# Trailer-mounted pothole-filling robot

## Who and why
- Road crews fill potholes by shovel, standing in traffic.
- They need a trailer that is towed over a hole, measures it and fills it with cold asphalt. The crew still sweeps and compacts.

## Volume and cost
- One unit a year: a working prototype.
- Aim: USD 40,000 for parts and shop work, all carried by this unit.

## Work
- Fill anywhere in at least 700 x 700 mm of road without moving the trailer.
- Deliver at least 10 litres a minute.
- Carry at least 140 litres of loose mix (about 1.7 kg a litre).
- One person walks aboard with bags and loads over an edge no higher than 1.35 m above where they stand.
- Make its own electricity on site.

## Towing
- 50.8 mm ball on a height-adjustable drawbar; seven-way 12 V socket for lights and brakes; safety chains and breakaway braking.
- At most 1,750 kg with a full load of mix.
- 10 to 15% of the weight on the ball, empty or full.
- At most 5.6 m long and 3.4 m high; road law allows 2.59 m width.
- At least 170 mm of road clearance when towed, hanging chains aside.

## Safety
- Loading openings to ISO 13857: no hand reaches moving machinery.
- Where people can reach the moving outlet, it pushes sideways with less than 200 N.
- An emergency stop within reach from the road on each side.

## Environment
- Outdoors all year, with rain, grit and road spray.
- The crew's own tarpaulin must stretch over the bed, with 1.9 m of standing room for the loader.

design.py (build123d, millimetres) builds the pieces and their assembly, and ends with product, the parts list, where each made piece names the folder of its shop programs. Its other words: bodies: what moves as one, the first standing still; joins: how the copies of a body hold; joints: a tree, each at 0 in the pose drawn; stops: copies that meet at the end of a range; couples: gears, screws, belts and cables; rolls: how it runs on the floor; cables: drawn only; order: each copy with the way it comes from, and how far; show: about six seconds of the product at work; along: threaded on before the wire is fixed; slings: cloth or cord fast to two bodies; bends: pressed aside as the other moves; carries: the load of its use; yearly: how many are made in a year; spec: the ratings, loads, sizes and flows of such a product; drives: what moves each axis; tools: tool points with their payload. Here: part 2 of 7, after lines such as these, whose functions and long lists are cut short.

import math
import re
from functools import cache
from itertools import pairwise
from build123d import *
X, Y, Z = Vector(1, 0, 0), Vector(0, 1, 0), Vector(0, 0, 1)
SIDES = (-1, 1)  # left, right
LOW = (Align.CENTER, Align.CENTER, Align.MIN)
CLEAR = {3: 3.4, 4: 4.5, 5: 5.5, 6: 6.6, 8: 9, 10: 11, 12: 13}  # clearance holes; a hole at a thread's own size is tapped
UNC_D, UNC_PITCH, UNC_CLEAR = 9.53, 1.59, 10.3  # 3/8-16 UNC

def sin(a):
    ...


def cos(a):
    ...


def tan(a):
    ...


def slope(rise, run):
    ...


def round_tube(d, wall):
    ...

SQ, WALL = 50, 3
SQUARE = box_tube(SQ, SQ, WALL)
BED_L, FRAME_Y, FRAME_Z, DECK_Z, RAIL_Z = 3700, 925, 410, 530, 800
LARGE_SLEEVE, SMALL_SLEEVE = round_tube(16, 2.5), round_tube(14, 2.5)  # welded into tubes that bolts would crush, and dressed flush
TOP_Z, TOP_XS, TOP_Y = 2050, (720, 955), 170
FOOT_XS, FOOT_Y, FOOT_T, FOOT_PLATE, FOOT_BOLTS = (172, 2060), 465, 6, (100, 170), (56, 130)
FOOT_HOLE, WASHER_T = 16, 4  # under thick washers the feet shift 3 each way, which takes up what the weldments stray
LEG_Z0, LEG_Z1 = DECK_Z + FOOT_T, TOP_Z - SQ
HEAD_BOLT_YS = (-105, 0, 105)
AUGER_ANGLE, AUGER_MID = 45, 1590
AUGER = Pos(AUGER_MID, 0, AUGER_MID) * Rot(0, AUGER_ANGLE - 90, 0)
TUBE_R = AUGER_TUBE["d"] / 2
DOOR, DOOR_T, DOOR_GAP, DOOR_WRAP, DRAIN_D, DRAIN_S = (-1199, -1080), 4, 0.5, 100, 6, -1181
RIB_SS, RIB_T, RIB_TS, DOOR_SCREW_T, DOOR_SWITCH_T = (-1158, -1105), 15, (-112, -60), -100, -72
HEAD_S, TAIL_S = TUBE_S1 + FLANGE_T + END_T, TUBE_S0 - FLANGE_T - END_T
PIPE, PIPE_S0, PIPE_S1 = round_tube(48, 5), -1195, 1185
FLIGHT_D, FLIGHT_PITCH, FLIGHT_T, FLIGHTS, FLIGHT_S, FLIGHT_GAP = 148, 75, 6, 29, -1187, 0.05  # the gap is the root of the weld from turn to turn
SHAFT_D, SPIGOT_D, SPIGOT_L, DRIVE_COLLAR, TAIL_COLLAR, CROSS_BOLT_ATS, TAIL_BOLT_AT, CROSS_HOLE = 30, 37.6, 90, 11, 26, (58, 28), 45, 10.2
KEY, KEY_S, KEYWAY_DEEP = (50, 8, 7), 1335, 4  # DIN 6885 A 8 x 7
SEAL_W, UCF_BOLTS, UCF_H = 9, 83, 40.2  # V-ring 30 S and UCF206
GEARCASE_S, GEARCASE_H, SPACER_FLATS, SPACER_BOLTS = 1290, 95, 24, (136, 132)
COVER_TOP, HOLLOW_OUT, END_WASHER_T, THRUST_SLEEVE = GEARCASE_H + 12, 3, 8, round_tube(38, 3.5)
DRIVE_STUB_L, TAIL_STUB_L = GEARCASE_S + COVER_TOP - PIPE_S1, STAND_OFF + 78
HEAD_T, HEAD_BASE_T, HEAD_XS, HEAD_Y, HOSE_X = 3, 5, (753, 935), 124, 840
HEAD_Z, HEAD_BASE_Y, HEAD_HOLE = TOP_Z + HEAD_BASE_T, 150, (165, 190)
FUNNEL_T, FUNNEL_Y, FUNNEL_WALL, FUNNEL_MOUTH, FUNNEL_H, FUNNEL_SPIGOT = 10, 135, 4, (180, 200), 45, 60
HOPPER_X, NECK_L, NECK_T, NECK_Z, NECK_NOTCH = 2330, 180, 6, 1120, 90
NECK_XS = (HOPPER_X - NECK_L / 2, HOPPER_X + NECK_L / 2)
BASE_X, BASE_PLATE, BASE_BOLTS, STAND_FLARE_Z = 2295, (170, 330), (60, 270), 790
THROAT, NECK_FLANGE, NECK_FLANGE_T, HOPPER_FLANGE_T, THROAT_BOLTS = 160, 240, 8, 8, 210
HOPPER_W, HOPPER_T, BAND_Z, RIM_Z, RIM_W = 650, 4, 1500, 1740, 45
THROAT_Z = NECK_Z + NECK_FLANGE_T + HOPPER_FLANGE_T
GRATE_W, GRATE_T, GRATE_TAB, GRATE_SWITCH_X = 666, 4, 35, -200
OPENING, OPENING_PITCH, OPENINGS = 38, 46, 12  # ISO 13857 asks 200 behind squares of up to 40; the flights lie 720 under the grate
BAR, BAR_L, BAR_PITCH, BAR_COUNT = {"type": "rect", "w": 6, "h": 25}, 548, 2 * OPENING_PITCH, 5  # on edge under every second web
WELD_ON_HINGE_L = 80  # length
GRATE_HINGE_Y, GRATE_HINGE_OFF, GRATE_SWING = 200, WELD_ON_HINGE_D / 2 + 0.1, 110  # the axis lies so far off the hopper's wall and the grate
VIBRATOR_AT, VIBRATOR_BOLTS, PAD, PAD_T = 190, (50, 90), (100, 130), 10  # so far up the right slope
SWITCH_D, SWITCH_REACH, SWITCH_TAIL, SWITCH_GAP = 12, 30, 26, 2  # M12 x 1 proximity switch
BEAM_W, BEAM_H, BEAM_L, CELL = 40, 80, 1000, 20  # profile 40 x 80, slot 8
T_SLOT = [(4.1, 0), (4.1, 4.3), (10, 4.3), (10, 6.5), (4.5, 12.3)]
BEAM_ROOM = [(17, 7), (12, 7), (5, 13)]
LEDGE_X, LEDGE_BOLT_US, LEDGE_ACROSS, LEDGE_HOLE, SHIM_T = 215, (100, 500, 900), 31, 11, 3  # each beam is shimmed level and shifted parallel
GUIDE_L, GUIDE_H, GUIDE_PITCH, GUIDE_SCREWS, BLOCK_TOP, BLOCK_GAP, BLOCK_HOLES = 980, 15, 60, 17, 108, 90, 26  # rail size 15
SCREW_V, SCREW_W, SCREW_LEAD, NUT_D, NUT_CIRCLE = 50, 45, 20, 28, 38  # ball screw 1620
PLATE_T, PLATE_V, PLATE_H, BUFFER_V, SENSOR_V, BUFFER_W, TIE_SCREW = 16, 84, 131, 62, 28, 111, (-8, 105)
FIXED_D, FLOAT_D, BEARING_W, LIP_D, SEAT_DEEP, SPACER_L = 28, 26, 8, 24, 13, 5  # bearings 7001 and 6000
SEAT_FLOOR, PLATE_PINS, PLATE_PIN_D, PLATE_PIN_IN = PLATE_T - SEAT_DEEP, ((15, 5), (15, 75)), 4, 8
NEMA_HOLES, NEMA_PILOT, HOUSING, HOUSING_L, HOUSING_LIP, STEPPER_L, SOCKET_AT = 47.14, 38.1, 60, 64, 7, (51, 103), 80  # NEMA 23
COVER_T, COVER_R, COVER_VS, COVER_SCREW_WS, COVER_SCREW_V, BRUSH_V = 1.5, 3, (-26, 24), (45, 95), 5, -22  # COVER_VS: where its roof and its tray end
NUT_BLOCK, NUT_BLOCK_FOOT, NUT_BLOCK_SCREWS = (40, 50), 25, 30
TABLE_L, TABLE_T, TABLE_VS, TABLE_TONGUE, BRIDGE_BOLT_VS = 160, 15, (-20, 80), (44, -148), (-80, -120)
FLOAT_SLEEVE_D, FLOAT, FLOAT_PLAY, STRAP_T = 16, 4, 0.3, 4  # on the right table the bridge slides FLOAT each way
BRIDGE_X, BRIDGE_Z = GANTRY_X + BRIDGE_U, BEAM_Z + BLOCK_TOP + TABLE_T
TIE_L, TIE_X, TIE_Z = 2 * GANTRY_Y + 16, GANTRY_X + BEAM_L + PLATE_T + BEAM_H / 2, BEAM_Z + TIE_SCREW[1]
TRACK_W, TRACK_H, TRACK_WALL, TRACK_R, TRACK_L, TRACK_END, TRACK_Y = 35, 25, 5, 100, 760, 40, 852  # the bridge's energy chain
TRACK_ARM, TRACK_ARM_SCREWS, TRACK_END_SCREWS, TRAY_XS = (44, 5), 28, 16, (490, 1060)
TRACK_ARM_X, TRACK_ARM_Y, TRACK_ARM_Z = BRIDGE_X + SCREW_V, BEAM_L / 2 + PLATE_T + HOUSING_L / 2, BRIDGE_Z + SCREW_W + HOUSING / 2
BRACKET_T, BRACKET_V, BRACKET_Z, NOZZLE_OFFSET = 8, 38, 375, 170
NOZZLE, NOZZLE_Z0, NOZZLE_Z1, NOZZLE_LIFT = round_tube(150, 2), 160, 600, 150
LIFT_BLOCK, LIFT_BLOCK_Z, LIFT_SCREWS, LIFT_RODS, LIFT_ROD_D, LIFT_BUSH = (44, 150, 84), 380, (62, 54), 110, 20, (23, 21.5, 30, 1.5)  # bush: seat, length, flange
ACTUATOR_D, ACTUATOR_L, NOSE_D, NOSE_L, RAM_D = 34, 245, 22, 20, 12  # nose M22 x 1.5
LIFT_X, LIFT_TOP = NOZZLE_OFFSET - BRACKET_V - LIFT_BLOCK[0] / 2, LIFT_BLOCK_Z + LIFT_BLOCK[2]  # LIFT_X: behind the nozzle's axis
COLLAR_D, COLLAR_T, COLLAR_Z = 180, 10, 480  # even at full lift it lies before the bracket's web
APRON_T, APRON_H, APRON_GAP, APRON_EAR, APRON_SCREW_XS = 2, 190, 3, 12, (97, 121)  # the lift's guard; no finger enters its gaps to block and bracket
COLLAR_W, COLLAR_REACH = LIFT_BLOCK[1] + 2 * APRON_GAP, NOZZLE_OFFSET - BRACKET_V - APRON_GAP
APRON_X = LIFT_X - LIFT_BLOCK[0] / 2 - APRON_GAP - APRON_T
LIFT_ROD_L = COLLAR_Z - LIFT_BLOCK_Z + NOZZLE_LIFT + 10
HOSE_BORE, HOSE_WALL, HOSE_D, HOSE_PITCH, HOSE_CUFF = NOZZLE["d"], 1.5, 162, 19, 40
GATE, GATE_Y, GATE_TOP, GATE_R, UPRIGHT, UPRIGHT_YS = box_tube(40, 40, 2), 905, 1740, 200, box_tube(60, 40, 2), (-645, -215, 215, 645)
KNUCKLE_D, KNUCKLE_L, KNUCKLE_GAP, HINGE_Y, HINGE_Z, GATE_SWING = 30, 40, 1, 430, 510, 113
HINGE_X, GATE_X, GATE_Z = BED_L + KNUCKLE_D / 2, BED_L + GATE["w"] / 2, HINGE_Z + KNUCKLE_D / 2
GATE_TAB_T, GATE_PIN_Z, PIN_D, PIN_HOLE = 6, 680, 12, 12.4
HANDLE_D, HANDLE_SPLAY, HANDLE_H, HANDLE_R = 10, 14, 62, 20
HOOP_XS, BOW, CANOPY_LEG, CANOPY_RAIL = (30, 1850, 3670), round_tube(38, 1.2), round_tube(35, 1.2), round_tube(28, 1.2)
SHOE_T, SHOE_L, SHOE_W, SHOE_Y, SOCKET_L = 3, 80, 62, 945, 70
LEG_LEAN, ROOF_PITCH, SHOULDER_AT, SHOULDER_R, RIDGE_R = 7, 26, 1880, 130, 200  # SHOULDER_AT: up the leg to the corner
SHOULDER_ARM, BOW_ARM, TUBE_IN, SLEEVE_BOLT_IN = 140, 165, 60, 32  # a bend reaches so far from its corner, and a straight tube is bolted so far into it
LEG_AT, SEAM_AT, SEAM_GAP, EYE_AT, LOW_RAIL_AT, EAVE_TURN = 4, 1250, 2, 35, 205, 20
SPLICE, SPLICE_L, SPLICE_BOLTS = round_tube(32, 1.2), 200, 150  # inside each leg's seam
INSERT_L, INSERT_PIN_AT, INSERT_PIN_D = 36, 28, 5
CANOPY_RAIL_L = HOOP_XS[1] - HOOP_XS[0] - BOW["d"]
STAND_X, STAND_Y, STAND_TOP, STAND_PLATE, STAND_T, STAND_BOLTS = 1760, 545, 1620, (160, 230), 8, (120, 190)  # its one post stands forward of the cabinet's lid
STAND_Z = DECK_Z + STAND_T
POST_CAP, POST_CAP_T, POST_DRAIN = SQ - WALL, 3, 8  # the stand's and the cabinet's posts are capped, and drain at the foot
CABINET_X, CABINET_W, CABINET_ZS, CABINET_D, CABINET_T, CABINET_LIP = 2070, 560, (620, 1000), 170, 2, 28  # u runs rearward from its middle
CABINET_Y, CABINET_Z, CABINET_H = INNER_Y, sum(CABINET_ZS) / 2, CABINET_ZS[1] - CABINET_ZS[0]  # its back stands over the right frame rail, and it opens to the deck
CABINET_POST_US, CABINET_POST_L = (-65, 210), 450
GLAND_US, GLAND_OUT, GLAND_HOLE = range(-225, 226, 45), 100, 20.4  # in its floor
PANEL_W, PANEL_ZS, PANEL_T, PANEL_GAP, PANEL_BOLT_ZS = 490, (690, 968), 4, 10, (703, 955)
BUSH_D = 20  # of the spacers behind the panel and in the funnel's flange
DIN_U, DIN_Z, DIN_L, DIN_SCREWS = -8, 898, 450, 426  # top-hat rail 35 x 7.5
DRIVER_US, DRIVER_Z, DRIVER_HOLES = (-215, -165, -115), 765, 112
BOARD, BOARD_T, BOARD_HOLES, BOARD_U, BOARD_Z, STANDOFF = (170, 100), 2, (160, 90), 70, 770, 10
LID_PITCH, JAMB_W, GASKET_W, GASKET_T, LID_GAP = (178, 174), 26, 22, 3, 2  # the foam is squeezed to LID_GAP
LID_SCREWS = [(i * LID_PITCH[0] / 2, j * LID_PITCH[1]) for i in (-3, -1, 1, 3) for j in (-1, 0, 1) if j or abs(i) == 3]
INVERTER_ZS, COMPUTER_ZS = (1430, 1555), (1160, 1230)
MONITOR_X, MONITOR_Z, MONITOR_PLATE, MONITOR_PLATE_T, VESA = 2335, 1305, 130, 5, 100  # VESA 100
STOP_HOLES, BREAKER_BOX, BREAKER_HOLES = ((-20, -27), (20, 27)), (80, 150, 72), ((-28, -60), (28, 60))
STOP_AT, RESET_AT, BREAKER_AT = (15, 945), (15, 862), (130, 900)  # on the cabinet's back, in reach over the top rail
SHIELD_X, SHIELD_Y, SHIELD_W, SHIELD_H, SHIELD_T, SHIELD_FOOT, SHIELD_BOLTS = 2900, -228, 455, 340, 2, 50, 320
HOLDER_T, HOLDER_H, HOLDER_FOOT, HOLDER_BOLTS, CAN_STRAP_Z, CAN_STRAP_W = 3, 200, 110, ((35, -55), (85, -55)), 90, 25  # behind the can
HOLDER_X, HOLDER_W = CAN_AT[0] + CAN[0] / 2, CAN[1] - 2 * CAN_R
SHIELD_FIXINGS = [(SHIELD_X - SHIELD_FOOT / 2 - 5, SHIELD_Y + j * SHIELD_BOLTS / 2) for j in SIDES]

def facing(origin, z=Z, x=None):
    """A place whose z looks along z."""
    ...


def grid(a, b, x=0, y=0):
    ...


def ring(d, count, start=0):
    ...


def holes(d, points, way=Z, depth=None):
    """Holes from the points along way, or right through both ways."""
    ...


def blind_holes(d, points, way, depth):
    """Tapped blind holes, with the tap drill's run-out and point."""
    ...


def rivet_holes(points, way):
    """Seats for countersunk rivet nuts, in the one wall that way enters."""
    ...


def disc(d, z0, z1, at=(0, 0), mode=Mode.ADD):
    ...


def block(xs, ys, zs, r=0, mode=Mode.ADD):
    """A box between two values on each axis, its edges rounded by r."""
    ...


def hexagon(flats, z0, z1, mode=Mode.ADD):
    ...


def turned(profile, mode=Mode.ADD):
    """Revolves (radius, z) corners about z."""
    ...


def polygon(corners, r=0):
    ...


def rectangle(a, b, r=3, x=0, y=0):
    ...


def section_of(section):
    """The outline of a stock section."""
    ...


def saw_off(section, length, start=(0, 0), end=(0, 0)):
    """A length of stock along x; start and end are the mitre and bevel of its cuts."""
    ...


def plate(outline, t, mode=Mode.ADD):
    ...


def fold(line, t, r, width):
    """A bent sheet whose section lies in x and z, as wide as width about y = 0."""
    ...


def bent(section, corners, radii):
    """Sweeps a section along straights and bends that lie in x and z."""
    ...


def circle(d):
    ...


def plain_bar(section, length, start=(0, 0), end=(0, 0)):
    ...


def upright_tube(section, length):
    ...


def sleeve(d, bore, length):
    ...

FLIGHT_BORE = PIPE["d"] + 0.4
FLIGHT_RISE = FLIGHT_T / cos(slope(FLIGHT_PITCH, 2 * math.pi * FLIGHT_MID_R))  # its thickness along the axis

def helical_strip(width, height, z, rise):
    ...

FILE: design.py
@cache
def make_flight():
    """One right-hand turn, pressed from a split ring."""
    return helical_strip((FLIGHT_D - FLIGHT_BORE) / 2, FLIGHT_RISE, 0, FLIGHT_PITCH - FLIGHT_GAP)


def stub_profile(length, collar_l):
    """z = 0 is the shoulder that meets the pipe's end."""
    spigot, collar, shaft = SPIGOT_D / 2, PIPE["d"] / 2, SHAFT_D / 2
    return [(0, -SPIGOT_L), (spigot - 1, -SPIGOT_L), (spigot, 1 - SPIGOT_L), (spigot, 0), (collar, 0), (collar, collar_l),
            (shaft, collar_l), (shaft, length - 3), (shaft - 1.5, length), (0, length)]


@cache
def make_drive_stub():
    with BuildPart() as stub:
        turned(stub_profile(DRIVE_STUB_L, DRIVE_COLLAR))
        holes(CROSS_HOLE, [(0, 0, -at) for at in CROSS_BOLT_ATS], Y)
        blind_holes(10, [(0, 0, DRIVE_STUB_L)], -Z, 20)
        with BuildSketch(Plane((SHAFT_D / 2 - KEYWAY_DEEP, 0, KEY_S - PIPE_S1), x_dir=Z, z_dir=X)):
            SlotOverall(*KEY[:2])
        extrude(amount=KEYWAY_DEEP, mode=Mode.SUBTRACT)
    return stub.part


@cache
def make_tail_stub():
    with BuildPart() as stub:
        turned(stub_profile(TAIL_STUB_L, TAIL_COLLAR))
        holes(CROSS_HOLE, [(0, 0, -TAIL_BOLT_AT)], Y)
        blind_holes(8, [(0, 0, TAIL_STUB_L)], -Z, 18)
    return stub.part


@cache
def make_end_washer():
    with BuildPart() as washer:
        plate(circle(40), END_WASHER_T)
        holes(CLEAR[10], [(0, 0)])
    return washer.part


@cache
def make_thrust_sleeve():
    """The screw hangs by its end washer, the reducer's hollow shaft and this sleeve on the upper bearing."""
    return upright_tube(THRUST_SLEEVE, GEARCASE_S - HOLLOW_OUT - HEAD_S - UCF_H)


# ---------------------------------------------------------------- discharge head, neck, hopper

def axis_z(x):
    """Height of the auger's axis."""
    return AUGER_MID + (AUGER_MID - x) * tan(AUGER_ANGLE)


def tube_opening(*heights):
    """Where the tube passes an upright cross plate: an ellipse, drawn out between the heights."""
    wide, high = TUBE_R + 0.2, (TUBE_R + 0.2) / cos(AUGER_ANGLE)
    with BuildSketch() as opening:
        with Locations(*[(0, z) for z in heights]):
            Ellipse(wide, high)
        if len(heights) > 1:
            with Locations((0, sum(heights) / 2)):
                Rectangle(2 * wide, abs(heights[1] - heights[0]))
    return opening.sketch


HEAD_MID = sum(TOP_XS) / 2
HEAD_BOLTS = [(TOP_XS[0], y) for y in HEAD_BOLT_YS] + [(TOP_XS[1], y) for y in HEAD_BOLT_YS[::2]]


@cache
def make_head_base():
    with BuildPart() as base:
        plate(rectangle(TOP_XS[1] - TOP_XS[0] + SQ, 2 * HEAD_BASE_Y, 8, HEAD_MID - HOSE_X), HEAD_BASE_T)
        plate(rectangle(*HEAD_HOLE, 10), HEAD_BASE_T, Mode.SUBTRACT)
        holes(CLEAR[8], [(x - HOSE_X, y) for x, y in HEAD_BOLTS])
    return base.part


def head_wall(rear_x):
    high = axis_z(rear_x) - HEAD_Z
    with BuildPart() as wall:
        plate(rectangle(2 * HEAD_Y, high, 0, y=high / 2), HEAD_T)
        plate(tube_opening(high), HEAD_T, Mode.SUBTRACT)
    return wall.part


@cache
def make_head_front():
    return head_wall(HEAD_XS[0] + HEAD_T)


@cache
def make_head_rear():
    return head_wall(HEAD_XS[1])


@cache
def make_head_side():
    x0, x1 = HEAD_XS[0] + HEAD_T, HEAD_XS[1] - HEAD_T
    with BuildPart() as side:
        plate(polygon([(0, 0), (x1 - x0, 0), (x1 - x0, axis_z(x1) - HEAD_Z), (0, axis_z(x0) - HEAD_Z)]), HEAD_T)
    return side.part


@cache
def make_head_shoulder():
    length = (HEAD_XS[1] - HEAD_XS[0] - HEAD_T) / cos(AUGER_ANGLE)
    with BuildPart() as strip:
        plate(rectangle(length, HEAD_Y - TUBE_R, 0, length / 2), HEAD_T)
    return strip.part


@cache
def make_funnel():
    """z = 0 is the flange's top; the spigot takes the hose's bore."""
    neck = -FUNNEL_T - FUNNEL_H
    with BuildPart() as funnel:
        extrude(rectangle(TOP_XS[1] - TOP_XS[0] + SQ, 2 * FUNNEL_Y, 12, HEAD_MID - HOSE_X), amount=FUNNEL_T, dir=-Z)
        for grow, mode in ((0, Mode.ADD), (-2 * FUNNEL_WALL, Mode.SUBTRACT)):
            mouth = rectangle(FUNNEL_MOUTH[0] + grow + 2 * FUNNEL_WALL, FUNNEL_MOUTH[1] + grow + 2 * FUNNEL_WALL, 40 + grow / 2)
            loft([Plane.XY.offset(-FUNNEL_T) * mouth, Plane.XY.offset(neck) * circle(HOSE_BORE + grow)], mode=mode)
            disc(HOSE_BORE + grow, neck - FUNNEL_SPIGOT, neck, mode=mode)
        extrude(mouth, amount=FUNNEL_T, dir=-Z, mode=Mode.SUBTRACT)
        holes(BUSH_D + 0.4, [(x - HOSE_X, y) for x, y in HEAD_BOLTS], -Z, FUNNEL_T)  # the bolts clamp through bushes
    return funnel.part


@cache
def make_auger_foot():
    with BuildPart() as foot:
        plate(rectangle(*BASE_PLATE, 10), FOOT_T)
        holes(FOOT_HOLE, grid(*BASE_BOLTS))
    return foot.part


@cache
def make_auger_stand():
    """The neck's front wall, which runs on down to the deck; the tube passes through it."""
    half, foot, top, flare = TUBE_R + NECK_T + 2, BASE_PLATE[1] / 2 - 15, NECK_Z - LEG_Z0, STAND_FLARE_Z - LEG_Z0
    with BuildPart() as stand:
        plate(polygon([(-foot, 0), (foot, 0), (foot, 60), (half, flare), (half, top), (-half, top), (-half, flare), (-foot, 60)]), NECK_T)
        plate(tube_opening(axis_z(NECK_XS[0]) - LEG_Z0, axis_z(NECK_XS[0] - NECK_T) - LEG_Z0), NECK_T, Mode.SUBTRACT)
        with BuildSketch():
            with Locations((0, 42)), GridLocations(42, 1, 6, 1):
                SlotOverall(48, 18, rotation=90)
        extrude(amount=NECK_T, mode=Mode.SUBTRACT)
    return stand.part


def on_auger(s, t=0, y=0):
    return AUGER * Pos(t, y, s)


@cache
def make_neck_side():
    knee = axis_z(NECK_XS[1]) - 15 - LEG_Z0
    with BuildPart() as side:
        plate(polygon([(0, 0), (NECK_L - NECK_NOTCH, 0), (NECK_L - NECK_NOTCH, knee - NECK_NOTCH), (NECK_L, knee), (NECK_L, NECK_Z - LEG_Z0), (0, NECK_Z - LEG_Z0)]), NECK_T)
        for d, ss, t in ((CLEAR[8], RIB_SS, DOOR_SCREW_T), (SWITCH_D, RIB_SS[:1], DOOR_SWITCH_T)):
            holes(d, [(p.X - NECK_XS[0], p.Z - LEG_Z0) for p in (on_auger(s, t).position for s in ss)])
    return side.part


NECK_BACK_Z = axis_z(NECK_XS[1])


@cache
def make_neck_back():
    with BuildPart() as back:
        plate(rectangle(2 * (TUBE_R + NECK_T + 2), NECK_Z - NECK_BACK_Z, 0, y=(NECK_Z - NECK_BACK_Z) / 2), NECK_T)
        plate(tube_opening(0), NECK_T, Mode.SUBTRACT)
    return back.part


DOOR_R = TUBE_R + DOOR_GAP


@cache
def make_cleanout_door():
    """Rolled round the tube's axis, which runs along y; rain leaves by its three holes."""
    with BuildPart() as door:
        with BuildSketch(Plane.XZ):
            Circle(DOOR_R + DOOR_T)
            Circle(DOOR_R, mode=Mode.SUBTRACT)
            Polygon((0, 0), *[(s * 2 * DOOR_R * tan(DOOR_WRAP / 2), -2 * DOOR_R) for s in SIDES], align=None, mode=Mode.INTERSECT)
        extrude(amount=(DOOR[1] - DOOR[0]) / 2, both=True)
        for turn in (-12, 0, 12):
            holes(DRAIN_D, [(0, DRAIN_S - sum(DOOR) / 2, 0)], Vector(sin(turn), 0, -cos(turn)), 2 * DOOR_R)
    return door.part


@cache
def make_door_rib():
    """It lies between the neck's sides, which the door's screws pass; y = 0 is the tube's axis."""
    half = TUBE_R - DOOR_GAP
    with BuildPart() as rib:
        plate(rectangle(2 * half, RIB_TS[1] - RIB_TS[0], 2, y=sum(RIB_TS) / 2), RIB_T)
        holes(2 * (DOOR_R + DOOR_T), [(0, 0)])
        for s in SIDES:
            blind_holes(8, [(s * half, DOOR_SCREW_T, RIB_T / 2)], -s * X, 17)
    return rib.part


def throat_flange(t):
    with BuildPart() as flange:
        plate(rectangle(NECK_FLANGE, NECK_FLANGE, 10), t)
        plate(rectangle(THROAT, THROAT, 4), t, Mode.SUBTRACT)
        holes(CLEAR[8], grid(THROAT_BOLTS, THROAT_BOLTS))
    return flange.part


@cache
def make_neck_flange():
    return throat_flange(NECK_FLANGE_T)


@cache
def make_hopper_flange():
    return throat_flange(HOPPER_FLANGE_T)


HOPPER_FOLD = [(THROAT / 2 + 5, 0), (HOPPER_W / 2, BAND_Z - THROAT_Z), (HOPPER_W / 2, RIM_Z - THROAT_Z), (HOPPER_W / 2 - RIM_W, RIM_Z - THROAT_Z)], HOPPER_T, HOPPER_T


@cache
def make_hopper_side():
    """Slope, band and inward rim in one piece; x runs outward from the hopper's middle, z up from its flange."""
    (throat, _), (half, band), (_, rim), _ = HOPPER_FOLD[0]
    lean, width = slope(half - throat, band), HOPPER_W - 2 * HOPPER_T - 0.1
    rise, low = band / cos(lean), throat - HOPPER_T * cos(lean) - 0.05
    setback = 2 * HOPPER_T * tan(lean / 2)
    waist = width / 2 - (width / 2 - low) * setback / rise
    with BuildPart() as side:
        fold(*HOPPER_FOLD, width)
        flank = Plane((throat, 0, 0), x_dir=(sin(lean), 0, cos(lean)), z_dir=(-cos(lean), 0, sin(lean)))
        for s in SIDES:
            extrude(flank * polygon([(0, s * low), (rise, s * width / 2), (0, s * width / 2)]), amount=2 * HOPPER_T, both=True, mode=Mode.SUBTRACT)
            block((half - 3 * HOPPER_T, half), sorted((s * waist, s * half)), (band - 2 * HOPPER_T, band + setback), mode=Mode.SUBTRACT)  # bend relief
            mitre = polygon([(half - 2 * HOPPER_T, s * width / 2), (half - 2 * HOPPER_T, s * (half - 2 * HOPPER_T - 0.5)), (half - RIM_W, s * (half - RIM_W - 0.5)), (half - RIM_W, s * width / 2)])
            extrude(Plane.XY.offset(rim) * mitre, amount=HOPPER_T, dir=-Z, mode=Mode.SUBTRACT)
            block((half - 2 * HOPPER_T, half), sorted((s * (half - 2 * HOPPER_T - 0.5), s * half)), (rim - 2 * HOPPER_T, rim), mode=Mode.SUBTRACT)  # corner relief
    return side.part


@cache
def make_vibrator_pad():
    with BuildPart() as pad:
        plate(rectangle(*PAD, 8), PAD_T)
        holes(8, grid(*VIBRATOR_BOLTS))
    return pad.part


GRATE_HINGE_X = HOPPER_W / 2 + GRATE_HINGE_OFF


@cache
def make_grate():
    """Its square openings pass the mix and no hand. Swung past upright, its two rear tabs rest on the hopper's wall."""
    tail = GRATE_HINGE_OFF * (1 + sin(GRATE_SWING)) / -cos(GRATE_SWING)
    with BuildPart() as grate:
        with BuildSketch():
            RectangleRounded(GRATE_W, GRATE_W, 8)
            with Locations((GRATE_SWITCH_X, GRATE_W / 2)):
                RectangleRounded(40, 2 * GRATE_TAB, 6)  # the safety switch senses this
            with Locations(*[(GRATE_HINGE_X, s * (GRATE_HINGE_Y + WELD_ON_HINGE_L / 4)) for s in SIDES]):
                RectangleRounded(2 * tail, 70, 6)
            with GridLocations(OPENING_PITCH, OPENING_PITCH, OPENINGS, OPENINGS):
                RectangleRounded(OPENING, OPENING, 2, mode=Mode.SUBTRACT)
        extrude(amount=GRATE_T)
    return grate.part


@cache
def make_grate_bar():
    """It stiffens the grate under a full bag."""
    return plain_bar(BAR, BAR_L)


@cache
def make_switch_tab():
    with BuildPart() as tab:
        plate(rectangle(45, 40, 2, 22.5), 5)
        holes(SWITCH_D, [(26, 0)])
    return tab.part


# ---------------------------------------------------------------- gantry

def beam_section():
    """The T-slot profile: one slot in each narrow face, two in each wide one."""
    slot = [(-a, d) for a, d in T_SLOT] + T_SLOT[::-1]
    w, h = BEAM_W / 2, BEAM_H / 2
    half = [(a, d - h) for a, d in slot] + [(w - 1, -h), (w, 1 - h)] + [(w - d, c + a) for c in (-CELL, CELL) for a, d in slot] + [(w, h - 1), (w - 1, h)]
    room = [(v, -z) for v, z in BEAM_ROOM[::-1]] + BEAM_ROOM
    return {"type": "polygon", "outline": half + [(-v, -z) for v, z in half], "holes": [room + [(-v, -z) for v, z in room]]}


BEAM = beam_section()
BLOCK_SCREWS = [p for s in SIDES for p in grid(BLOCK_HOLES, BLOCK_HOLES, s * BLOCK_GAP / 2)]
NUT_BLOCK_TOP = [(0, SCREW_V + s * NUT_BLOCK_SCREWS / 2) for s in SIDES]
GUIDE_US = [BEAM_L / 2 + (k - (GUIDE_SCREWS - 1) / 2) * GUIDE_PITCH for k in range(GUIDE_SCREWS)]
NUT_STRIP = {"type": "rect", "w": 12, "h": 6}


@cache
def make_gantry_beam():
    with BuildPart() as beam:
        saw_off(BEAM, BEAM_L)
        for u, way in ((0, X), (BEAM_L, -X)):
            blind_holes(8, [(u, 0, s * CELL) for s in SIDES], way, 18)
            pins = [Vector(u, v, w - BEAM_H / 2) for v, w in PLATE_PINS]
            holes(PLATE_PIN_D, pins, way, PLATE_PIN_IN + 2)
            with Locations(*[facing(p + way * (PLATE_PIN_IN + 2), way) for p in pins]):
                Cone(PLATE_PIN_D / 2, 0, PLATE_PIN_D / 2 / tan(59), align=LOW, mode=Mode.SUBTRACT)
    return beam.part


@cache
def make_gantry_tie():
    return plain_bar(BEAM, TIE_L)


@cache
def make_nut_strip():
    with BuildPart() as strip:
        saw_off(NUT_STRIP, GUIDE_L)
        holes(4, [(u - (BEAM_L - GUIDE_L) / 2, 0) for u in GUIDE_US])
    return strip.part


@cache
def make_beam_shim():
    with BuildPart() as shim:
        plate(rectangle(60, BEAM_W, 3), SHIM_T)
        holes(CLEAR[8], [(0, 0)])
    return shim.part


def module_end(seat):
    """An end plate of the right module, drawn in v and w; z runs toward the motor."""
    plate(rectangle(PLATE_V + BEAM_W / 2, PLATE_H, COVER_R, (PLATE_V - BEAM_W / 2) / 2, PLATE_H / 2), PLATE_T)
    disc(seat, SEAT_FLOOR, PLATE_T, (SCREW_V, SCREW_W), Mode.SUBTRACT)
    with Locations((SCREW_V, SCREW_W, PLATE_T - 0.5)):
        Cone(seat / 2, seat / 2 + 0.5, 0.5, align=LOW, mode=Mode.SUBTRACT)
    holes(CLEAR[8], [(0, BEAM_H / 2 + s * CELL) for s in SIDES])
    holes(PLATE_PIN_D, PLATE_PINS)
    holes(6, [(BUFFER_V, BUFFER_W)])
    holes(SWITCH_D, [(SENSOR_V, BUFFER_W)])
    blind_holes(4, [(PLATE_V, w, PLATE_T / 2) for w in COVER_SCREW_WS], -X, 10)
    blind_holes(4, [(COVER_SCREW_V, PLATE_H, PLATE_T / 2)], -Y, 10)


@cache
def make_right_motor_plate():
    """The thrust bearings stop on its shoulder, and stand out to pilot the motor's housing."""
    with BuildPart() as end:
        module_end(FIXED_D)
        holes(LIP_D, [(SCREW_V, SCREW_W)])
        holes(CLEAR[5], grid(NEMA_HOLES, NEMA_HOLES, SCREW_V, SCREW_W))
        holes(CLEAR[8], [TIE_SCREW])
    return end.part


@cache
def make_motor_plate():
    return mirror(make_right_motor_plate(), Plane.YZ)


@cache
def make_right_idler_plate():
    with BuildPart() as end:
        module_end(FLOAT_D)
    return end.part


@cache
def make_idler_plate():
    return mirror(make_right_idler_plate(), Plane.YZ)


COVER_FOLD = [(COVER_VS[0], PLATE_H), (PLATE_V, PLATE_H), (PLATE_V, 0), (COVER_VS[1], 0)], COVER_T, COVER_R
COVER_SCREWS = [(Vector(v, s * (BEAM_L + PLATE_T) / 2, w), way) for s in SIDES
                for v, w, way in [(COVER_SCREW_V, PLATE_H + COVER_T, Z), *[(PLATE_V + COVER_T, w, X) for w in COVER_SCREW_WS]]]


@cache
def make_axis_cover():
    """Roof, wall and tray round a module's screw, rail, buffers and table; x is v. Water leaves between tray and beam."""
    with BuildPart() as cover:
        fold(*COVER_FOLD, BEAM_L + 2 * PLATE_T)
        for point, way in COVER_SCREWS:
            holes(CLEAR[4], [point], -way, COVER_T)
    return cover.part


MOTOR_SEAT, KEY_WINDOW, KEY_WINDOW_AT = NEMA_PILOT + 0.1, 34, 40


HOUSING_PILOT = 2 * BEARING_W - SEAT_DEEP - 0.04  # so deep that it clamps the outer rings


@cache
def make_motor_housing():
    with BuildPart() as housing:
        plate(rectangle(HOUSING, HOUSING, 0), HOUSING_L)
        turned([(0, 0), (FIXED_D / 2 + 0.5, 0), (FIXED_D / 2, 0.5), (FIXED_D / 2, HOUSING_PILOT), (LIP_D / 2, HOUSING_PILOT), (LIP_D / 2, HOUSING_LIP), (MOTOR_SEAT / 2, HOUSING_LIP),
                (MOTOR_SEAT / 2, HOUSING_L - 0.5), (MOTOR_SEAT / 2 + 0.5, HOUSING_L), (0, HOUSING_L)], Mode.SUBTRACT)
        for z, way in ((0, Z), (HOUSING_L, -Z)):
            blind_holes(5, [(*p, z) for p in grid(NEMA_HOLES, NEMA_HOLES)], way, 13)
        blind_holes(5, [(HOUSING / 2, s * TRACK_ARM_SCREWS / 2, HOUSING_L / 2) for s in SIDES], -X, 9)  # for the energy chain's arm
        holes(KEY_WINDOW, [(0, HOUSING / 2, KEY_WINDOW_AT)], -Y, HOUSING / 2)  # for the coupling's key
    return housing.part


@cache
def make_chain_arm():
    """It reaches from the cross motor's housing, at y = 0, out under the energy chain's moving end."""
    reach = TRACK_Y - TRACK_ARM_Y
    with BuildPart() as arm:
        plate(rectangle(TRACK_ARM[0], reach + 36, 4, y=reach / 2), TRACK_ARM[1])
        holes(CLEAR[5], [(s * pitch / 2, y) for pitch, y in ((TRACK_ARM_SCREWS, 0), (TRACK_END_SCREWS, reach)) for s in SIDES])
    return arm.part


@cache
def make_bearing_spacer():
    return sleeve(16, 12.2, SPACER_L)

@cache
def make_nut_block():
    """z is the ball screw's axis; the nut's flange seats on z = 0, and y is up."""
    top = BLOCK_TOP - SCREW_W
    with BuildPart() as housing:
        plate(rectangle(NUT_BLOCK[1], top + NUT_BLOCK_FOOT, 0, y=(top - NUT_BLOCK_FOOT) / 2), NUT_BLOCK[0])
        holes(NUT_D, [(0, 0)])
        turned([(0, 0), (NUT_D / 2 + 0.5, 0), (NUT_D / 2, 0.5), (0, 0.5)], Mode.SUBTRACT)
        blind_holes(5, ring(NUT_CIRCLE, 4, 45), Z, 12)
        blind_holes(6, [(s * NUT_BLOCK_SCREWS / 2, top, NUT_BLOCK[0] / 2) for s in SIDES], -Y, 20)
    return housing.part


@cache
def make_bridge_table():
    """Both faces and the slots are milled, for they set the play in which the bridge slides."""
    (v0, v1), (tongue, tip), u = TABLE_VS, TABLE_TONGUE, TABLE_L / 2
    with BuildPart() as table:
        plate(polygon([(-u, v1), (-u, v0), (-tongue / 2, v0), (-tongue / 2, tip), (tongue / 2, tip), (tongue / 2, v0), (u, v0), (u, v1)], 5), TABLE_T)
        holes(CLEAR[4], BLOCK_SCREWS)
        holes(CLEAR[6], NUT_BLOCK_TOP)
        with BuildSketch():
            with Locations(*[(0, v) for v in BRIDGE_BOLT_VS]):
                SlotCenterToCenter(2 * FLOAT, FLOAT_SLEEVE_D + FLOAT_PLAY, rotation=90)
        extrude(amount=TABLE_T, mode=Mode.SUBTRACT)
    return table.part


@cache
def make_bridge_strap():
    """Under the left table it clamps the bridge; under the right one it is drawn against the sleeves."""
    pitch = BRIDGE_BOLT_VS[0] - BRIDGE_BOLT_VS[1]
    with BuildPart() as strap:
        plate(rectangle(32, pitch + 36, 4), STRAP_T)
        holes(CLEAR[8], [(0, s * pitch / 2) for s in SIDES])
    return strap.part


@cache
def make_float_sleeve():
    return sleeve(FLOAT_SLEEVE_D, 8.2, TABLE_T + FLOAT_PLAY)


BRACKET_FOLD = [(TABLE_VS[1], BRACKET_T), (-BRACKET_V, BRACKET_T), (-BRACKET_V, BRACKET_Z - BRIDGE_Z - BLOCK_TOP)], BRACKET_T, 1.5 * BRACKET_T


@cache
def make_nozzle_bracket():
    """x is v, y runs along the bridge, z = 0 lies on the blocks."""
    top = BRIDGE_Z + BLOCK_TOP
    with BuildPart() as bracket:
        fold(*BRACKET_FOLD, TABLE_L)
        holes(CLEAR[4], [(v, u) for u, v in BLOCK_SCREWS], Z, BRACKET_T)
        holes(CLEAR[6], [(v, u) for u, v in NUT_BLOCK_TOP], Z, BRACKET_T)
        holes(CLEAR[8], [(-BRACKET_V, y, z - top) for y, z in grid(*LIFT_SCREWS, y=(LIFT_BLOCK_Z + LIFT_TOP) / 2)], X, BRACKET_T)
    return bracket.part


LIFT_ROD_YS = [(0, s * LIFT_RODS / 2) for s in SIDES]


@cache
def make_lift_block():
    """It guides the nozzle's two rods; the actuator is screwed into its middle from below."""
    deep, wide, high = LIFT_BLOCK
    with BuildPart() as guide:
        plate(rectangle(deep, wide, 0), high)
        holes(LIFT_BUSH[0], LIFT_ROD_YS)
        chamfer(guide.edges().filter_by(GeomType.CIRCLE), 0.5)
        holes(NOSE_D, [(0, 0)])
        disc(ACTUATOR_D + 2, 0, high - NOSE_L, mode=Mode.SUBTRACT)
        blind_holes(8, [(deep / 2, y, z) for y, z in grid(*LIFT_SCREWS, y=high / 2)], -X, 16)
    return guide.part


@cache
def make_lift_rod():
    with BuildPart() as bar:
        turned([(0, 0), (LIFT_ROD_D / 2 - 1, 0), (LIFT_ROD_D / 2, 1), (LIFT_ROD_D / 2, LIFT_ROD_L), (0, LIFT_ROD_L)])
        blind_holes(10, [(0, 0, LIFT_ROD_L)], -Z, 20)
    return bar.part


@cache
def make_nozzle():
    return upright_tube(NOZZLE, NOZZLE_Z1 - NOZZLE_Z0)


@cache
def make_nozzle_collar():
    """It carries the nozzle on the two rods and the actuator's ram, and roofs the lift's guard."""
    with BuildPart() as collar:
        with BuildSketch():
            Circle(COLLAR_D / 2)
            with Locations((COLLAR_REACH / 2, 0)):
                RectangleRounded(COLLAR_REACH, COLLAR_W, 3)
            Circle(NOZZLE["d"] / 2 + 0.2, mode=Mode.SUBTRACT)
        extrude(amount=COLLAR_T)
        holes(CLEAR[10], [(LIFT_X, y) for _, y in LIFT_ROD_YS])
        holes(CLEAR[8], [(LIFT_X, 0)])
        for s in SIDES:
            blind_holes(4, [(x, s * COLLAR_W / 2, COLLAR_T / 2) for x in APRON_SCREW_XS], -s * Y, 10)
    return collar.part


APRON_HALF, APRON_DEEP = COLLAR_W / 2 + APRON_T, COLLAR_REACH - APRON_X
APRON_FOLD = [(-APRON_HALF, APRON_DEEP), (-APRON_HALF, 0), (APRON_HALF, 0), (APRON_HALF, APRON_DEEP)], APRON_T, APRON_T


@cache
def make_lift_guard():
    """It hangs by two ears from the collar and slides over the lift block; with the bracket's web it shuts in the gap between them at every height. y is up, z runs rearward."""
    ear_from = 3 * APRON_T
    with BuildPart() as guard:
        fold(*APRON_FOLD, APRON_H)
        for x in (-APRON_HALF, APRON_HALF - APRON_T):
            ear = Plane.YZ.offset(x) * rectangle(2 * APRON_EAR, APRON_DEEP - ear_from, 3, APRON_H / 2, (APRON_DEEP + ear_from) / 2)
            extrude(ear, amount=APRON_T)
        holes(CLEAR[4], [(0, (APRON_H + COLLAR_T) / 2, x - APRON_X) for x in APRON_SCREW_XS], X)
    return guard.part


# ---------------------------------------------------------------- gate

GATE_MID_Y, GATE_LEG_Z = GATE_Y - GATE["w"] / 2, GATE_Z + GATE["h"]
GATE_HOOP_H = GATE_TOP - GATE["w"] / 2 - GATE_LEG_Z
GATE_CORNERS = [(-GATE_MID_Y, 0), (-GATE_MID_Y, GATE_HOOP_H), (GATE_MID_Y, GATE_HOOP_H), (GATE_MID_Y, 0)]
HANDLE_SEAT = GATE_R + GATE["w"] / 2  # its feet stand square on the hoop's corner
HANDLE_CORNERS = [(s * (HANDLE_SEAT + up) * sin(HANDLE_SPLAY), (HANDLE_SEAT + up) * cos(HANDLE_SPLAY)) for s, up in ((-1, 0), (-1, HANDLE_H), (1, HANDLE_H), (1, 0))]


@cache
def make_gate_hoop():
    with BuildPart() as hoop:
        bent(section_of(GATE), GATE_CORNERS, GATE_R)
    return hoop.part


@cache
def make_gate_sill():
    return plain_bar(GATE, 2 * GATE_Y)


@cache
def make_gate_upright():
    return plain_bar(UPRIGHT, GATE_TOP - GATE["h"] - GATE_LEG_Z)


@cache
def make_gate_handle():
    with BuildPart() as handle:
        bent(circle(HANDLE_D), HANDLE_CORNERS, HANDLE_R)
    return handle.part


@cache
def make_gate_tab():
    with BuildPart() as tab:
        plate(rectangle(82, 50, 10, 19), GATE_TAB_T)
        holes(PIN_HOLE, [(0, 0)])
    return tab.part


@cache
def make_knuckle():
    return sleeve(KNUCKLE_D, PIN_HOLE, KNUCKLE_L)


# ---------------------------------------------------------------- canopy

def leg_way(side):
    return Vector(0, -side * sin(LEG_LEAN), cos(LEG_LEAN))


def on_leg(x, side, up):
    """A point so far up a canopy leg's axis from its shoe."""
    return Vector(x, side * SHOE_Y, RAIL_Z + SHOE_T) + leg_way(side) * up


SHOULDER = on_leg(0, 1, SHOULDER_AT)
PEAK_Z, ROOF_L = SHOULDER.Z + SHOULDER.Y * tan(ROOF_PITCH), SHOULDER.Y / cos(ROOF_PITCH)


def roof_way(side):
    return Vector(0, side * cos(ROOF_PITCH), -sin(ROOF_PITCH))


def on_roof(x, side, down):
    """A point so far down a rafter's axis from the peak."""
    return Vector(x, 0, PEAK_Z) + roof_way(side) * down


BOW_CORNERS = [(s * BOW_ARM * cos(ROOF_PITCH), -abs(s) * BOW_ARM * sin(ROOF_PITCH)) for s in (-1, 0, 1)]
SHOULDER_CORNERS = [(way.Y * SHOULDER_ARM, way.Z * SHOULDER_ARM) for way in (-roof_way(1), Vector(), -leg_way(1))]
RAFTER_AT, RAFTER_BOLT_ATS = BOW_ARM - TUBE_IN, (BOW_ARM - SLEEVE_BOLT_IN, ROOF_L - SHOULDER_ARM + SLEEVE_BOLT_IN)
SPLICE_BOLT_ATS, SLEEVE_BOLT_AT = [SEAM_AT + s * SPLICE_BOLTS / 2 for s in SIDES], SHOULDER_AT - SHOULDER_ARM + SLEEVE_BOLT_IN
EXTENSION_AT = SEAM_AT + SEAM_GAP / 2
BEND_START = on_leg(0, 1, SHOULDER_AT - SHOULDER_R * tan((90 - LEG_LEAN - ROOF_PITCH) / 2))
EAVE = BEND_START + Vector(0, cos(LEG_LEAN + EAVE_TURN) - cos(LEG_LEAN), sin(LEG_LEAN + EAVE_TURN) - sin(LEG_LEAN)) * SHOULDER_R
ROOF_RAILS = [(-EAVE.Y, EAVE.Z), (0, PEAK_Z - RIDGE_R * (1 / cos(ROOF_PITCH) - 1)), (EAVE.Y, EAVE.Z)]


@cache
def make_bow():
    """The bend at a hoop's peak."""
    bolt = roof_way(1) * RAFTER_BOLT_ATS[0]
    with BuildPart() as bow:
        bent(section_of(BOW), BOW_CORNERS, RIDGE_R)
        holes(CLEAR[8], [(0, 0, ROOF_RAILS[1][1] - PEAK_Z)], Y)
        holes(CLEAR[6], [(s * bolt.Y, 0, bolt.Z) for s in SIDES], Y)
    return bow.part


@cache
def make_shoulder_bend():
    """It joins rafter and leg, and carries the eave's rail; x runs outward from its corner."""
    with BuildPart() as bend:
        bent(section_of(BOW), SHOULDER_CORNERS, SHOULDER_R)
        for d, points in ((CLEAR[8], [EAVE]), (CLEAR[6], [on_roof(0, 1, RAFTER_BOLT_ATS[1]), on_leg(0, 1, SLEEVE_BOLT_AT)])):
            holes(d, [(p.Y - SHOULDER.Y, 0, p.Z - SHOULDER.Z) for p in points], Y)
    return bend.part


def canopy_tube(section, start, end, bolts):
    """A straight tube between two places along a leg or the roof."""
    with BuildPart() as tube:
        saw_off(section, end - start)
        holes(CLEAR[6], [(along - start, 0) for along in bolts])
    return tube.part


@cache
def make_rafter():
    return canopy_tube(CANOPY_LEG, RAFTER_AT, ROOF_L - SHOULDER_ARM + TUBE_IN, RAFTER_BOLT_ATS)


@cache
def make_canopy_leg():
    return canopy_tube(CANOPY_LEG, LEG_AT, EXTENSION_AT - SEAM_GAP, (EYE_AT, SPLICE_BOLT_ATS[0]))


@cache
def make_leg_extension():
    return canopy_tube(CANOPY_LEG, EXTENSION_AT, SHOULDER_AT - SHOULDER_ARM + TUBE_IN, (SPLICE_BOLT_ATS[1], SLEEVE_BOLT_AT))


@cache
def make_leg_splice():
    return canopy_tube(SPLICE, SEAM_AT - SPLICE_L / 2, SEAM_AT + SPLICE_L / 2, SPLICE_BOLT_ATS)


@cache
def make_canopy_rail():
    with BuildPart() as tube:
        saw_off(CANOPY_RAIL, CANOPY_RAIL_L)
        holes(INSERT_PIN_D, [(INSERT_PIN_AT, 0), (CANOPY_RAIL_L - INSERT_PIN_AT, 0)])  # in the low rails the clamps cover them
    return tube.part


@cache
def make_shoe_socket():
    with BuildPart() as socket:
        saw_off(BOW, SOCKET_L, (LEG_LEAN, 0))
        holes(CLEAR[6], [(EYE_AT, 0)])
    return socket.part


SHOE_LOBE = 18
SHOE_FOLD = [(-SHOE_W, 0), (0, 0), (0, -SQ / 2 - SHOE_LOBE)], SHOE_T, SHOE_T


@cache
def make_canopy_shoe():
    """It lies on the top rail, and its lobe hangs down the outer face at x = 0."""
    lobe = SHOE_LOBE
    with BuildPart() as shoe:
        fold(*SHOE_FOLD, SHOE_L)
        with BuildSketch(Plane.YZ):
            with Locations((0, -2 * SHOE_T)):
                Rectangle(SHOE_L, SQ, align=(Align.CENTER, Align.MAX))
            with Locations((0, -SQ / 2)):
                Circle(lobe, mode=Mode.SUBTRACT)
            Polygon((-lobe, -SQ / 2), (lobe, -SQ / 2), (SHOE_L / 2 - 10, -2 * SHOE_T), (10 - SHOE_L / 2, -2 * SHOE_T), align=None, mode=Mode.SUBTRACT)
        extrude(amount=SHOE_T, mode=Mode.SUBTRACT)
        holes(CLEAR[8], [(0, 0, -SQ / 2)], X, SHOE_T)
    return shoe.part


# ---------------------------------------------------------------- controls

@cache
def make_stand_base():
    with BuildPart() as base:
        plate(rectangle(*STAND_PLATE, 8), STAND_T)
        holes(CLEAR[10], grid(*STAND_BOLTS))
    return base.part


@cache
def make_tall_stand_post():
    with BuildPart() as post:
        saw_off(SQUARE, STAND_TOP - STAND_Z)
        holes(SMALL_SLEEVE["d"], [(z - STAND_Z, 0) for z in INVERTER_ZS + COMPUTER_ZS], Y)
        holes(POST_DRAIN, [(POST_DRAIN, 0, SQ / 2)], -Z, WALL)
    return post.part


@cache
def make_cabinet_post():
    with BuildPart() as post:
        saw_off(SQUARE, CABINET_POST_L)
        rivet_holes([(z - DECK_Z, 0, SQ / 2) for z in PANEL_BOLT_ZS], -Z)
        holes(POST_DRAIN, [(POST_DRAIN, 0, -SQ / 2)], Z, WALL)
    return post.part


@cache
def make_post_cap():
    """It lies on half of the tube's wall, and is welded all round."""
    with BuildPart() as cap:
        plate(rectangle(POST_CAP, POST_CAP), POST_CAP_T)
    return cap.part


@cache
def make_monitor_arm():
    """It lies level and is open at both ends, so that it holds no water."""
    return plain_bar(SQUARE, MONITOR_X + MONITOR_PLATE / 2 - STAND_X + SQ / 2)


@cache
def make_monitor_plate():
    with BuildPart() as mount:
        plate(rectangle(MONITOR_PLATE, MONITOR_PLATE, 5), MONITOR_PLATE_T)
        holes(CLEAR[4], grid(VESA, VESA))
    return mount.part


PANEL_BOLTS = [(u, z) for u in CABINET_POST_US for z in PANEL_BOLT_ZS]
DIN_FIXINGS = [(DIN_U + s * DIN_SCREWS / 2, DIN_Z) for s in SIDES]
DRIVER_FIXINGS = [(u, DRIVER_Z + s * DRIVER_HOLES / 2) for u in DRIVER_US for s in SIDES]
BOARD_FIXINGS = grid(*BOARD_HOLES, BOARD_U, BOARD_Z)
BOX_FIXINGS = [(u - x, z + y) for (u, z), points in ((STOP_AT, STOP_HOLES), (RESET_AT, STOP_HOLES), (BREAKER_AT, BREAKER_HOLES)) for x, y in points]
CABINET_HALF = [(CABINET_D, CABINET_H / 2 - CABINET_LIP), (CABINET_D, CABINET_H / 2), (0, CABINET_H / 2)]
CABINET_FOLD = CABINET_HALF + [(x, -z) for x, z in CABINET_HALF[::-1]], CABINET_T, CABINET_T


@cache
def make_cabinet_body():
    """Back, roof, floor and the lid's two lips; x runs out from the back, y is u."""
    with BuildPart() as body:
        fold(*CABINET_FOLD, CABINET_W - 2 * CABINET_T)
        holes(GLAND_HOLE, [(GLAND_OUT, u, -CABINET_H / 2) for u in GLAND_US], Z, CABINET_T)
        for d, points in ((CLEAR[6], PANEL_BOLTS), (CLEAR[4], BOX_FIXINGS)):
            holes(d, [(0, u, z - CABINET_Z) for u, z in points], X, CABINET_T)
        holes(CLEAR[5], [(CABINET_D, y, z) for y, z in LID_SCREWS if z], -X, CABINET_T)
    return body.part


@cache
def make_cabinet_end():
    with BuildPart() as end:
        plate(rectangle(CABINET_D, CABINET_H, 2 * CABINET_T, CABINET_D / 2), CABINET_T)
    return end.part


@cache
def make_cabinet_jamb():
    """Closes the gasket's seat between the two lips."""
    with BuildPart() as jamb:
        plate(rectangle(JAMB_W, CABINET_H - 2 * CABINET_LIP, 0, (CABINET_W - JAMB_W) / 2 - CABINET_T), CABINET_T)
        holes(CLEAR[5], [(x, z) for x, z in LID_SCREWS if x > 0 and not z])
    return jamb.part


@cache
def make_cabinet_lid():
    with BuildPart() as lid:
        plate(rectangle(CABINET_W, CABINET_H, 5), CABINET_T)
        holes(CLEAR[5], LID_SCREWS)
    return lid.part


@cache
def make_mounting_panel():
    with BuildPart() as panel:
        plate(rectangle(PANEL_W, PANEL_ZS[1] - PANEL_ZS[0], 5, y=sum(PANEL_ZS) / 2 - CABINET_Z), PANEL_T)
        for d, points in ((CLEAR[6], PANEL_BOLTS), (4, DIN_FIXINGS + DRIVER_FIXINGS), (3, BOARD_FIXINGS)):
            holes(d, [(u, z - CABINET_Z) for u, z in points])
    return panel.part


@cache
def make_spacer_bush():
    return sleeve(BUSH_D, CLEAR[8], PANEL_GAP)


@cache
def make_motion_board():
    with BuildPart() as board:
        plate(rectangle(*BOARD, 0), BOARD_T)
        holes(3.2, grid(*BOARD_HOLES))
    return board.part


SHIELD_STOP = (-150, 250)
SHIELD_FOLD = [(-SHIELD_FOOT, 0), (0, 0), (0, SHIELD_H - SHIELD_T), (45, SHIELD_H - SHIELD_T)], SHIELD_T, SHIELD_T


@cache
def make_splash_shield():
    with BuildPart() as shield:
        fold(*SHIELD_FOLD, SHIELD_W)
        holes(CLEAR[10], [(x - SHIELD_X, y - SHIELD_Y) for x, y in SHIELD_FIXINGS], Z, SHIELD_T)
        holes(CLEAR[4], [(0, SHIELD_STOP[0] + y, SHIELD_STOP[1] + z) for y, z in STOP_HOLES], -X, SHIELD_T)
    return shield.part


HOLDER_FOLD = [(0, HOLDER_H), (0, 0), (HOLDER_FOOT, 0)], HOLDER_T, HOLDER_T


@cache
def make_can_holder():
    with BuildPart() as holder:
        fold(*HOLDER_FOLD, HOLDER_W)
        holes(CLEAR[10], HOLDER_BOLTS, Z, HOLDER_T)
    return holder.part


# ---------------------------------------------------------------- bought: standard parts

HEX = {4: (7, 2.8, 3.2, 5), 6: (10, 4, 5.2, 7), 8: (13, 5.3, 6.8, 9.2), 10: (16, 6.4, 8.4, 11.4), 12: (18, 7.5, 10.8, 14.4)}  # flats, head, nut, lock nut
CAP = {3: (5.5, 2.5), 4: (7, 3), 5: (8.5, 4), 6: (10, 5), 8: (13, 6), 10: (16, 8)}  # head, key
WASHERS = {"ISO7093 M6": (6.4, 18, 1.6), "ISO7093 M8": (8.4, 24, 2), "ISO7093 M10": (10.5, 30, 2.5)}
WASHER_M6, WASHER_M8, WASHER_M10 = [f"large or penny washer {norm}, {outside} x {t}, zinc steel" for norm, (_, outside, t) in WASHERS.items()]
STANDARD = {
    "Centre bolt": "ISO4762 M8x40", "Centre nut": "ISO10511 M8", "Axle nut": "ISO10511 M12",
    "Latch screw": "ISO4762 M6x20", "Battery screw": "ISO4762 M6x20", "Holder screw": "ISO4762 M6x20",
    "Breakaway screw": "ISO4762 M6x16", "Breakaway nut": "ISO10511 M6", "Deck screw": "ISO10642 M6x60", "Sheet screw": "ISO4017 M6x16",
    "Wall bolt": "ISO4017 M8x65", "Wall washer": WASHER_M8,
    "Sill bolt": "ISO4017 M10x80", "Sill nut": "ISO10511 M10", "Bearer bolt": "ISO4017 M10x120", "Bearer nut": "ISO10511 M10",
    "Deck bolt": "ISO4017 M10x60", "Stand bolt": "ISO4017 M10x65", "Deck nut": "ISO10511 M10", "Generator bolt": "ISO4017 M10x60", "Deck washer": WASHER_M10,
    "Head bolt": "ISO4017 M8x80", "Head washer": WASHER_M8, "Head nut": "ISO10511 M8",
    "Flange screw": "ISO4762 M10x25", "Bearing bolt": "ISO4017 M10x25", "Tail bolt": "ISO4017 M10x90", "Spacer screw": "ROD M10x35", "Grub screw": "ISO4026 M6x6",
    "Follower nut": "ISO10511 M6", "Guard screw": "ISO4762 M6x16", "Guard washer": WASHER_M6, "Vane screw": "ISO4017 M8x20", "Switch nut": "ISO4035 M12x1",
    "Cross bolt": "ISO4017 M10x65", "Cross nut": "ISO10511 M10", "End screw": "ISO4017 M10x25",
    "Throat screw": "ISO4762 M8x30", "Throat nut": "ISO10511 M8", "Door screw": "ISO4017 M8x20", "Vibrator screw": "ISO4762 M8x16", "Camera screw": "ISO4762 M5x10",
    "Rail screw": "ISO4762 M4x20", "Beam screw": "ISO4762 M8x30", "Housing screw": "ISO4762 M5x25", "Stepper screw": "ISO4762 M5x16", "Cover screw": "ISO4762 M4x10",
    "Nut screw": "ISO4762 M5x20", "Table screw": "ISO4762 M4x20", "Bracket screw": "ISO4762 M4x12", "Block screw": "ISO4762 M6x25",
    "Ledge screw": "ISO4762 M8x20", "Ledge washer": WASHER_M8, "Bridge screw": "ISO4762 M8x30", "Tie screw": "ISO4762 M8x25", "Junction screw": "ISO4762 M8x16",
    "Arm screw": "ISO4762 M5x12", "Chain screw": "ISO4762 M5x10", "Lift screw": "ISO4762 M8x20", "Rod screw": "ISO4762 M10x25", "Ram nut": "ISO10511 M8",
    "Lift guard screw": "ISO4762 M4x10",
    "Hinge bolt": "ISO4017 M12x140", "Hinge nut": "ISO10511 M12",
    "Shoe bolt": "ISO4017 M8x65", "Shoe nut": "ISO10511 M8", "Sleeve bolt": "ISO4017 M6x50", "Canopy nut": "ISO10511 M6",
    "Roof bolt": "ISO4017 M8x55", "Roof stud": "ROD M8x74",
    "Panel screw": "ISO4762 M6x30", "Coupling screw": "ISO4762 M3x10", "Device screw": "ISO4762 M4x8", "Board screw": "ISO4762 M3x6", "Lid screw": "ISO4762 M5x12",
    "Stop screw": "ISO4762 M4x12", "Long stop screw": "ISO4762 M4x65", "Stop nut": "ISO10511 M4", "Box screw": "ISO4762 M4x12", "Box nut": "ISO10511 M4", "Earth nut": "ISO10511 M6", "Pinch screw": "ISO4762 M3x20",
    "Unit bolt": "ISO4017 M8x65", "Unit washer": WASHER_M8, "Monitor screw": "ISO4762 M4x12",
}


@cache
def standard(name):
    """A screw, nut or washer, from its name in STANDARD."""
    norm, d, length = re.search(r"(ISO\d+|ROD) M(\d+)x?(\d*)", STANDARD[name]).groups()
    d, length = int(d), int(length or 0)
    with BuildPart() as part:
        if norm == "ISO7093":
            bore, outside, t = WASHERS[f"{norm} M{d}"]
            plate(section_of(round_tube(outside, (outside - bore) / 2)), t)
        elif norm in ("ISO10511", "ISO4035"):
            hexagon(HEX[d][0], 0, HEX[d][2] if norm == "ISO10511" else d / 2)
            if norm == "ISO10511":
                disc(0.9 * HEX[d][0], 0, HEX[d][3])
            holes(d, [(0, 0)])
        else:
            disc(d, -length, 0)
        if norm == "ISO4017":
            hexagon(HEX[d][0], 0, HEX[d][1])
        elif norm == "ISO4762":
            disc(CAP[d][0], 0, d)
            hexagon(CAP[d][1], d / 2, d, Mode.SUBTRACT)
        elif norm == "ISO10642":
            turned([(0, -0.62 * d), (d / 2, -0.62 * d), (1.12 * d, 0), (0, 0)])
            hexagon(CAP[d][1] - 1, -0.4 * d, 0, Mode.SUBTRACT)
        elif norm == "ISO4026":
            hexagon(d / 2, -0.4 * d, 0, Mode.SUBTRACT)
    return part.part


JACK_BOLT_L, MOTOR_BOLT_L = 19, 25.4  # 3/4 and 1 inch


@cache
def make_jack_bolt():
    with BuildPart() as bolt:
        disc(UNC_D, -JACK_BOLT_L, 0)
        hexagon(14.3, 0, 6)
    return bolt.part


@cache
def make_motor_bolt():
    with BuildPart() as bolt:
        disc(UNC_D, -MOTOR_BOLT_L, 0)
        disc(14.3, 0, UNC_D)
        hexagon(7.9, UNC_D / 2, UNC_D, Mode.SUBTRACT)
    return bolt.part


@cache
def make_foot_washer():
    return sleeve(28, 10.5, WASHER_T)
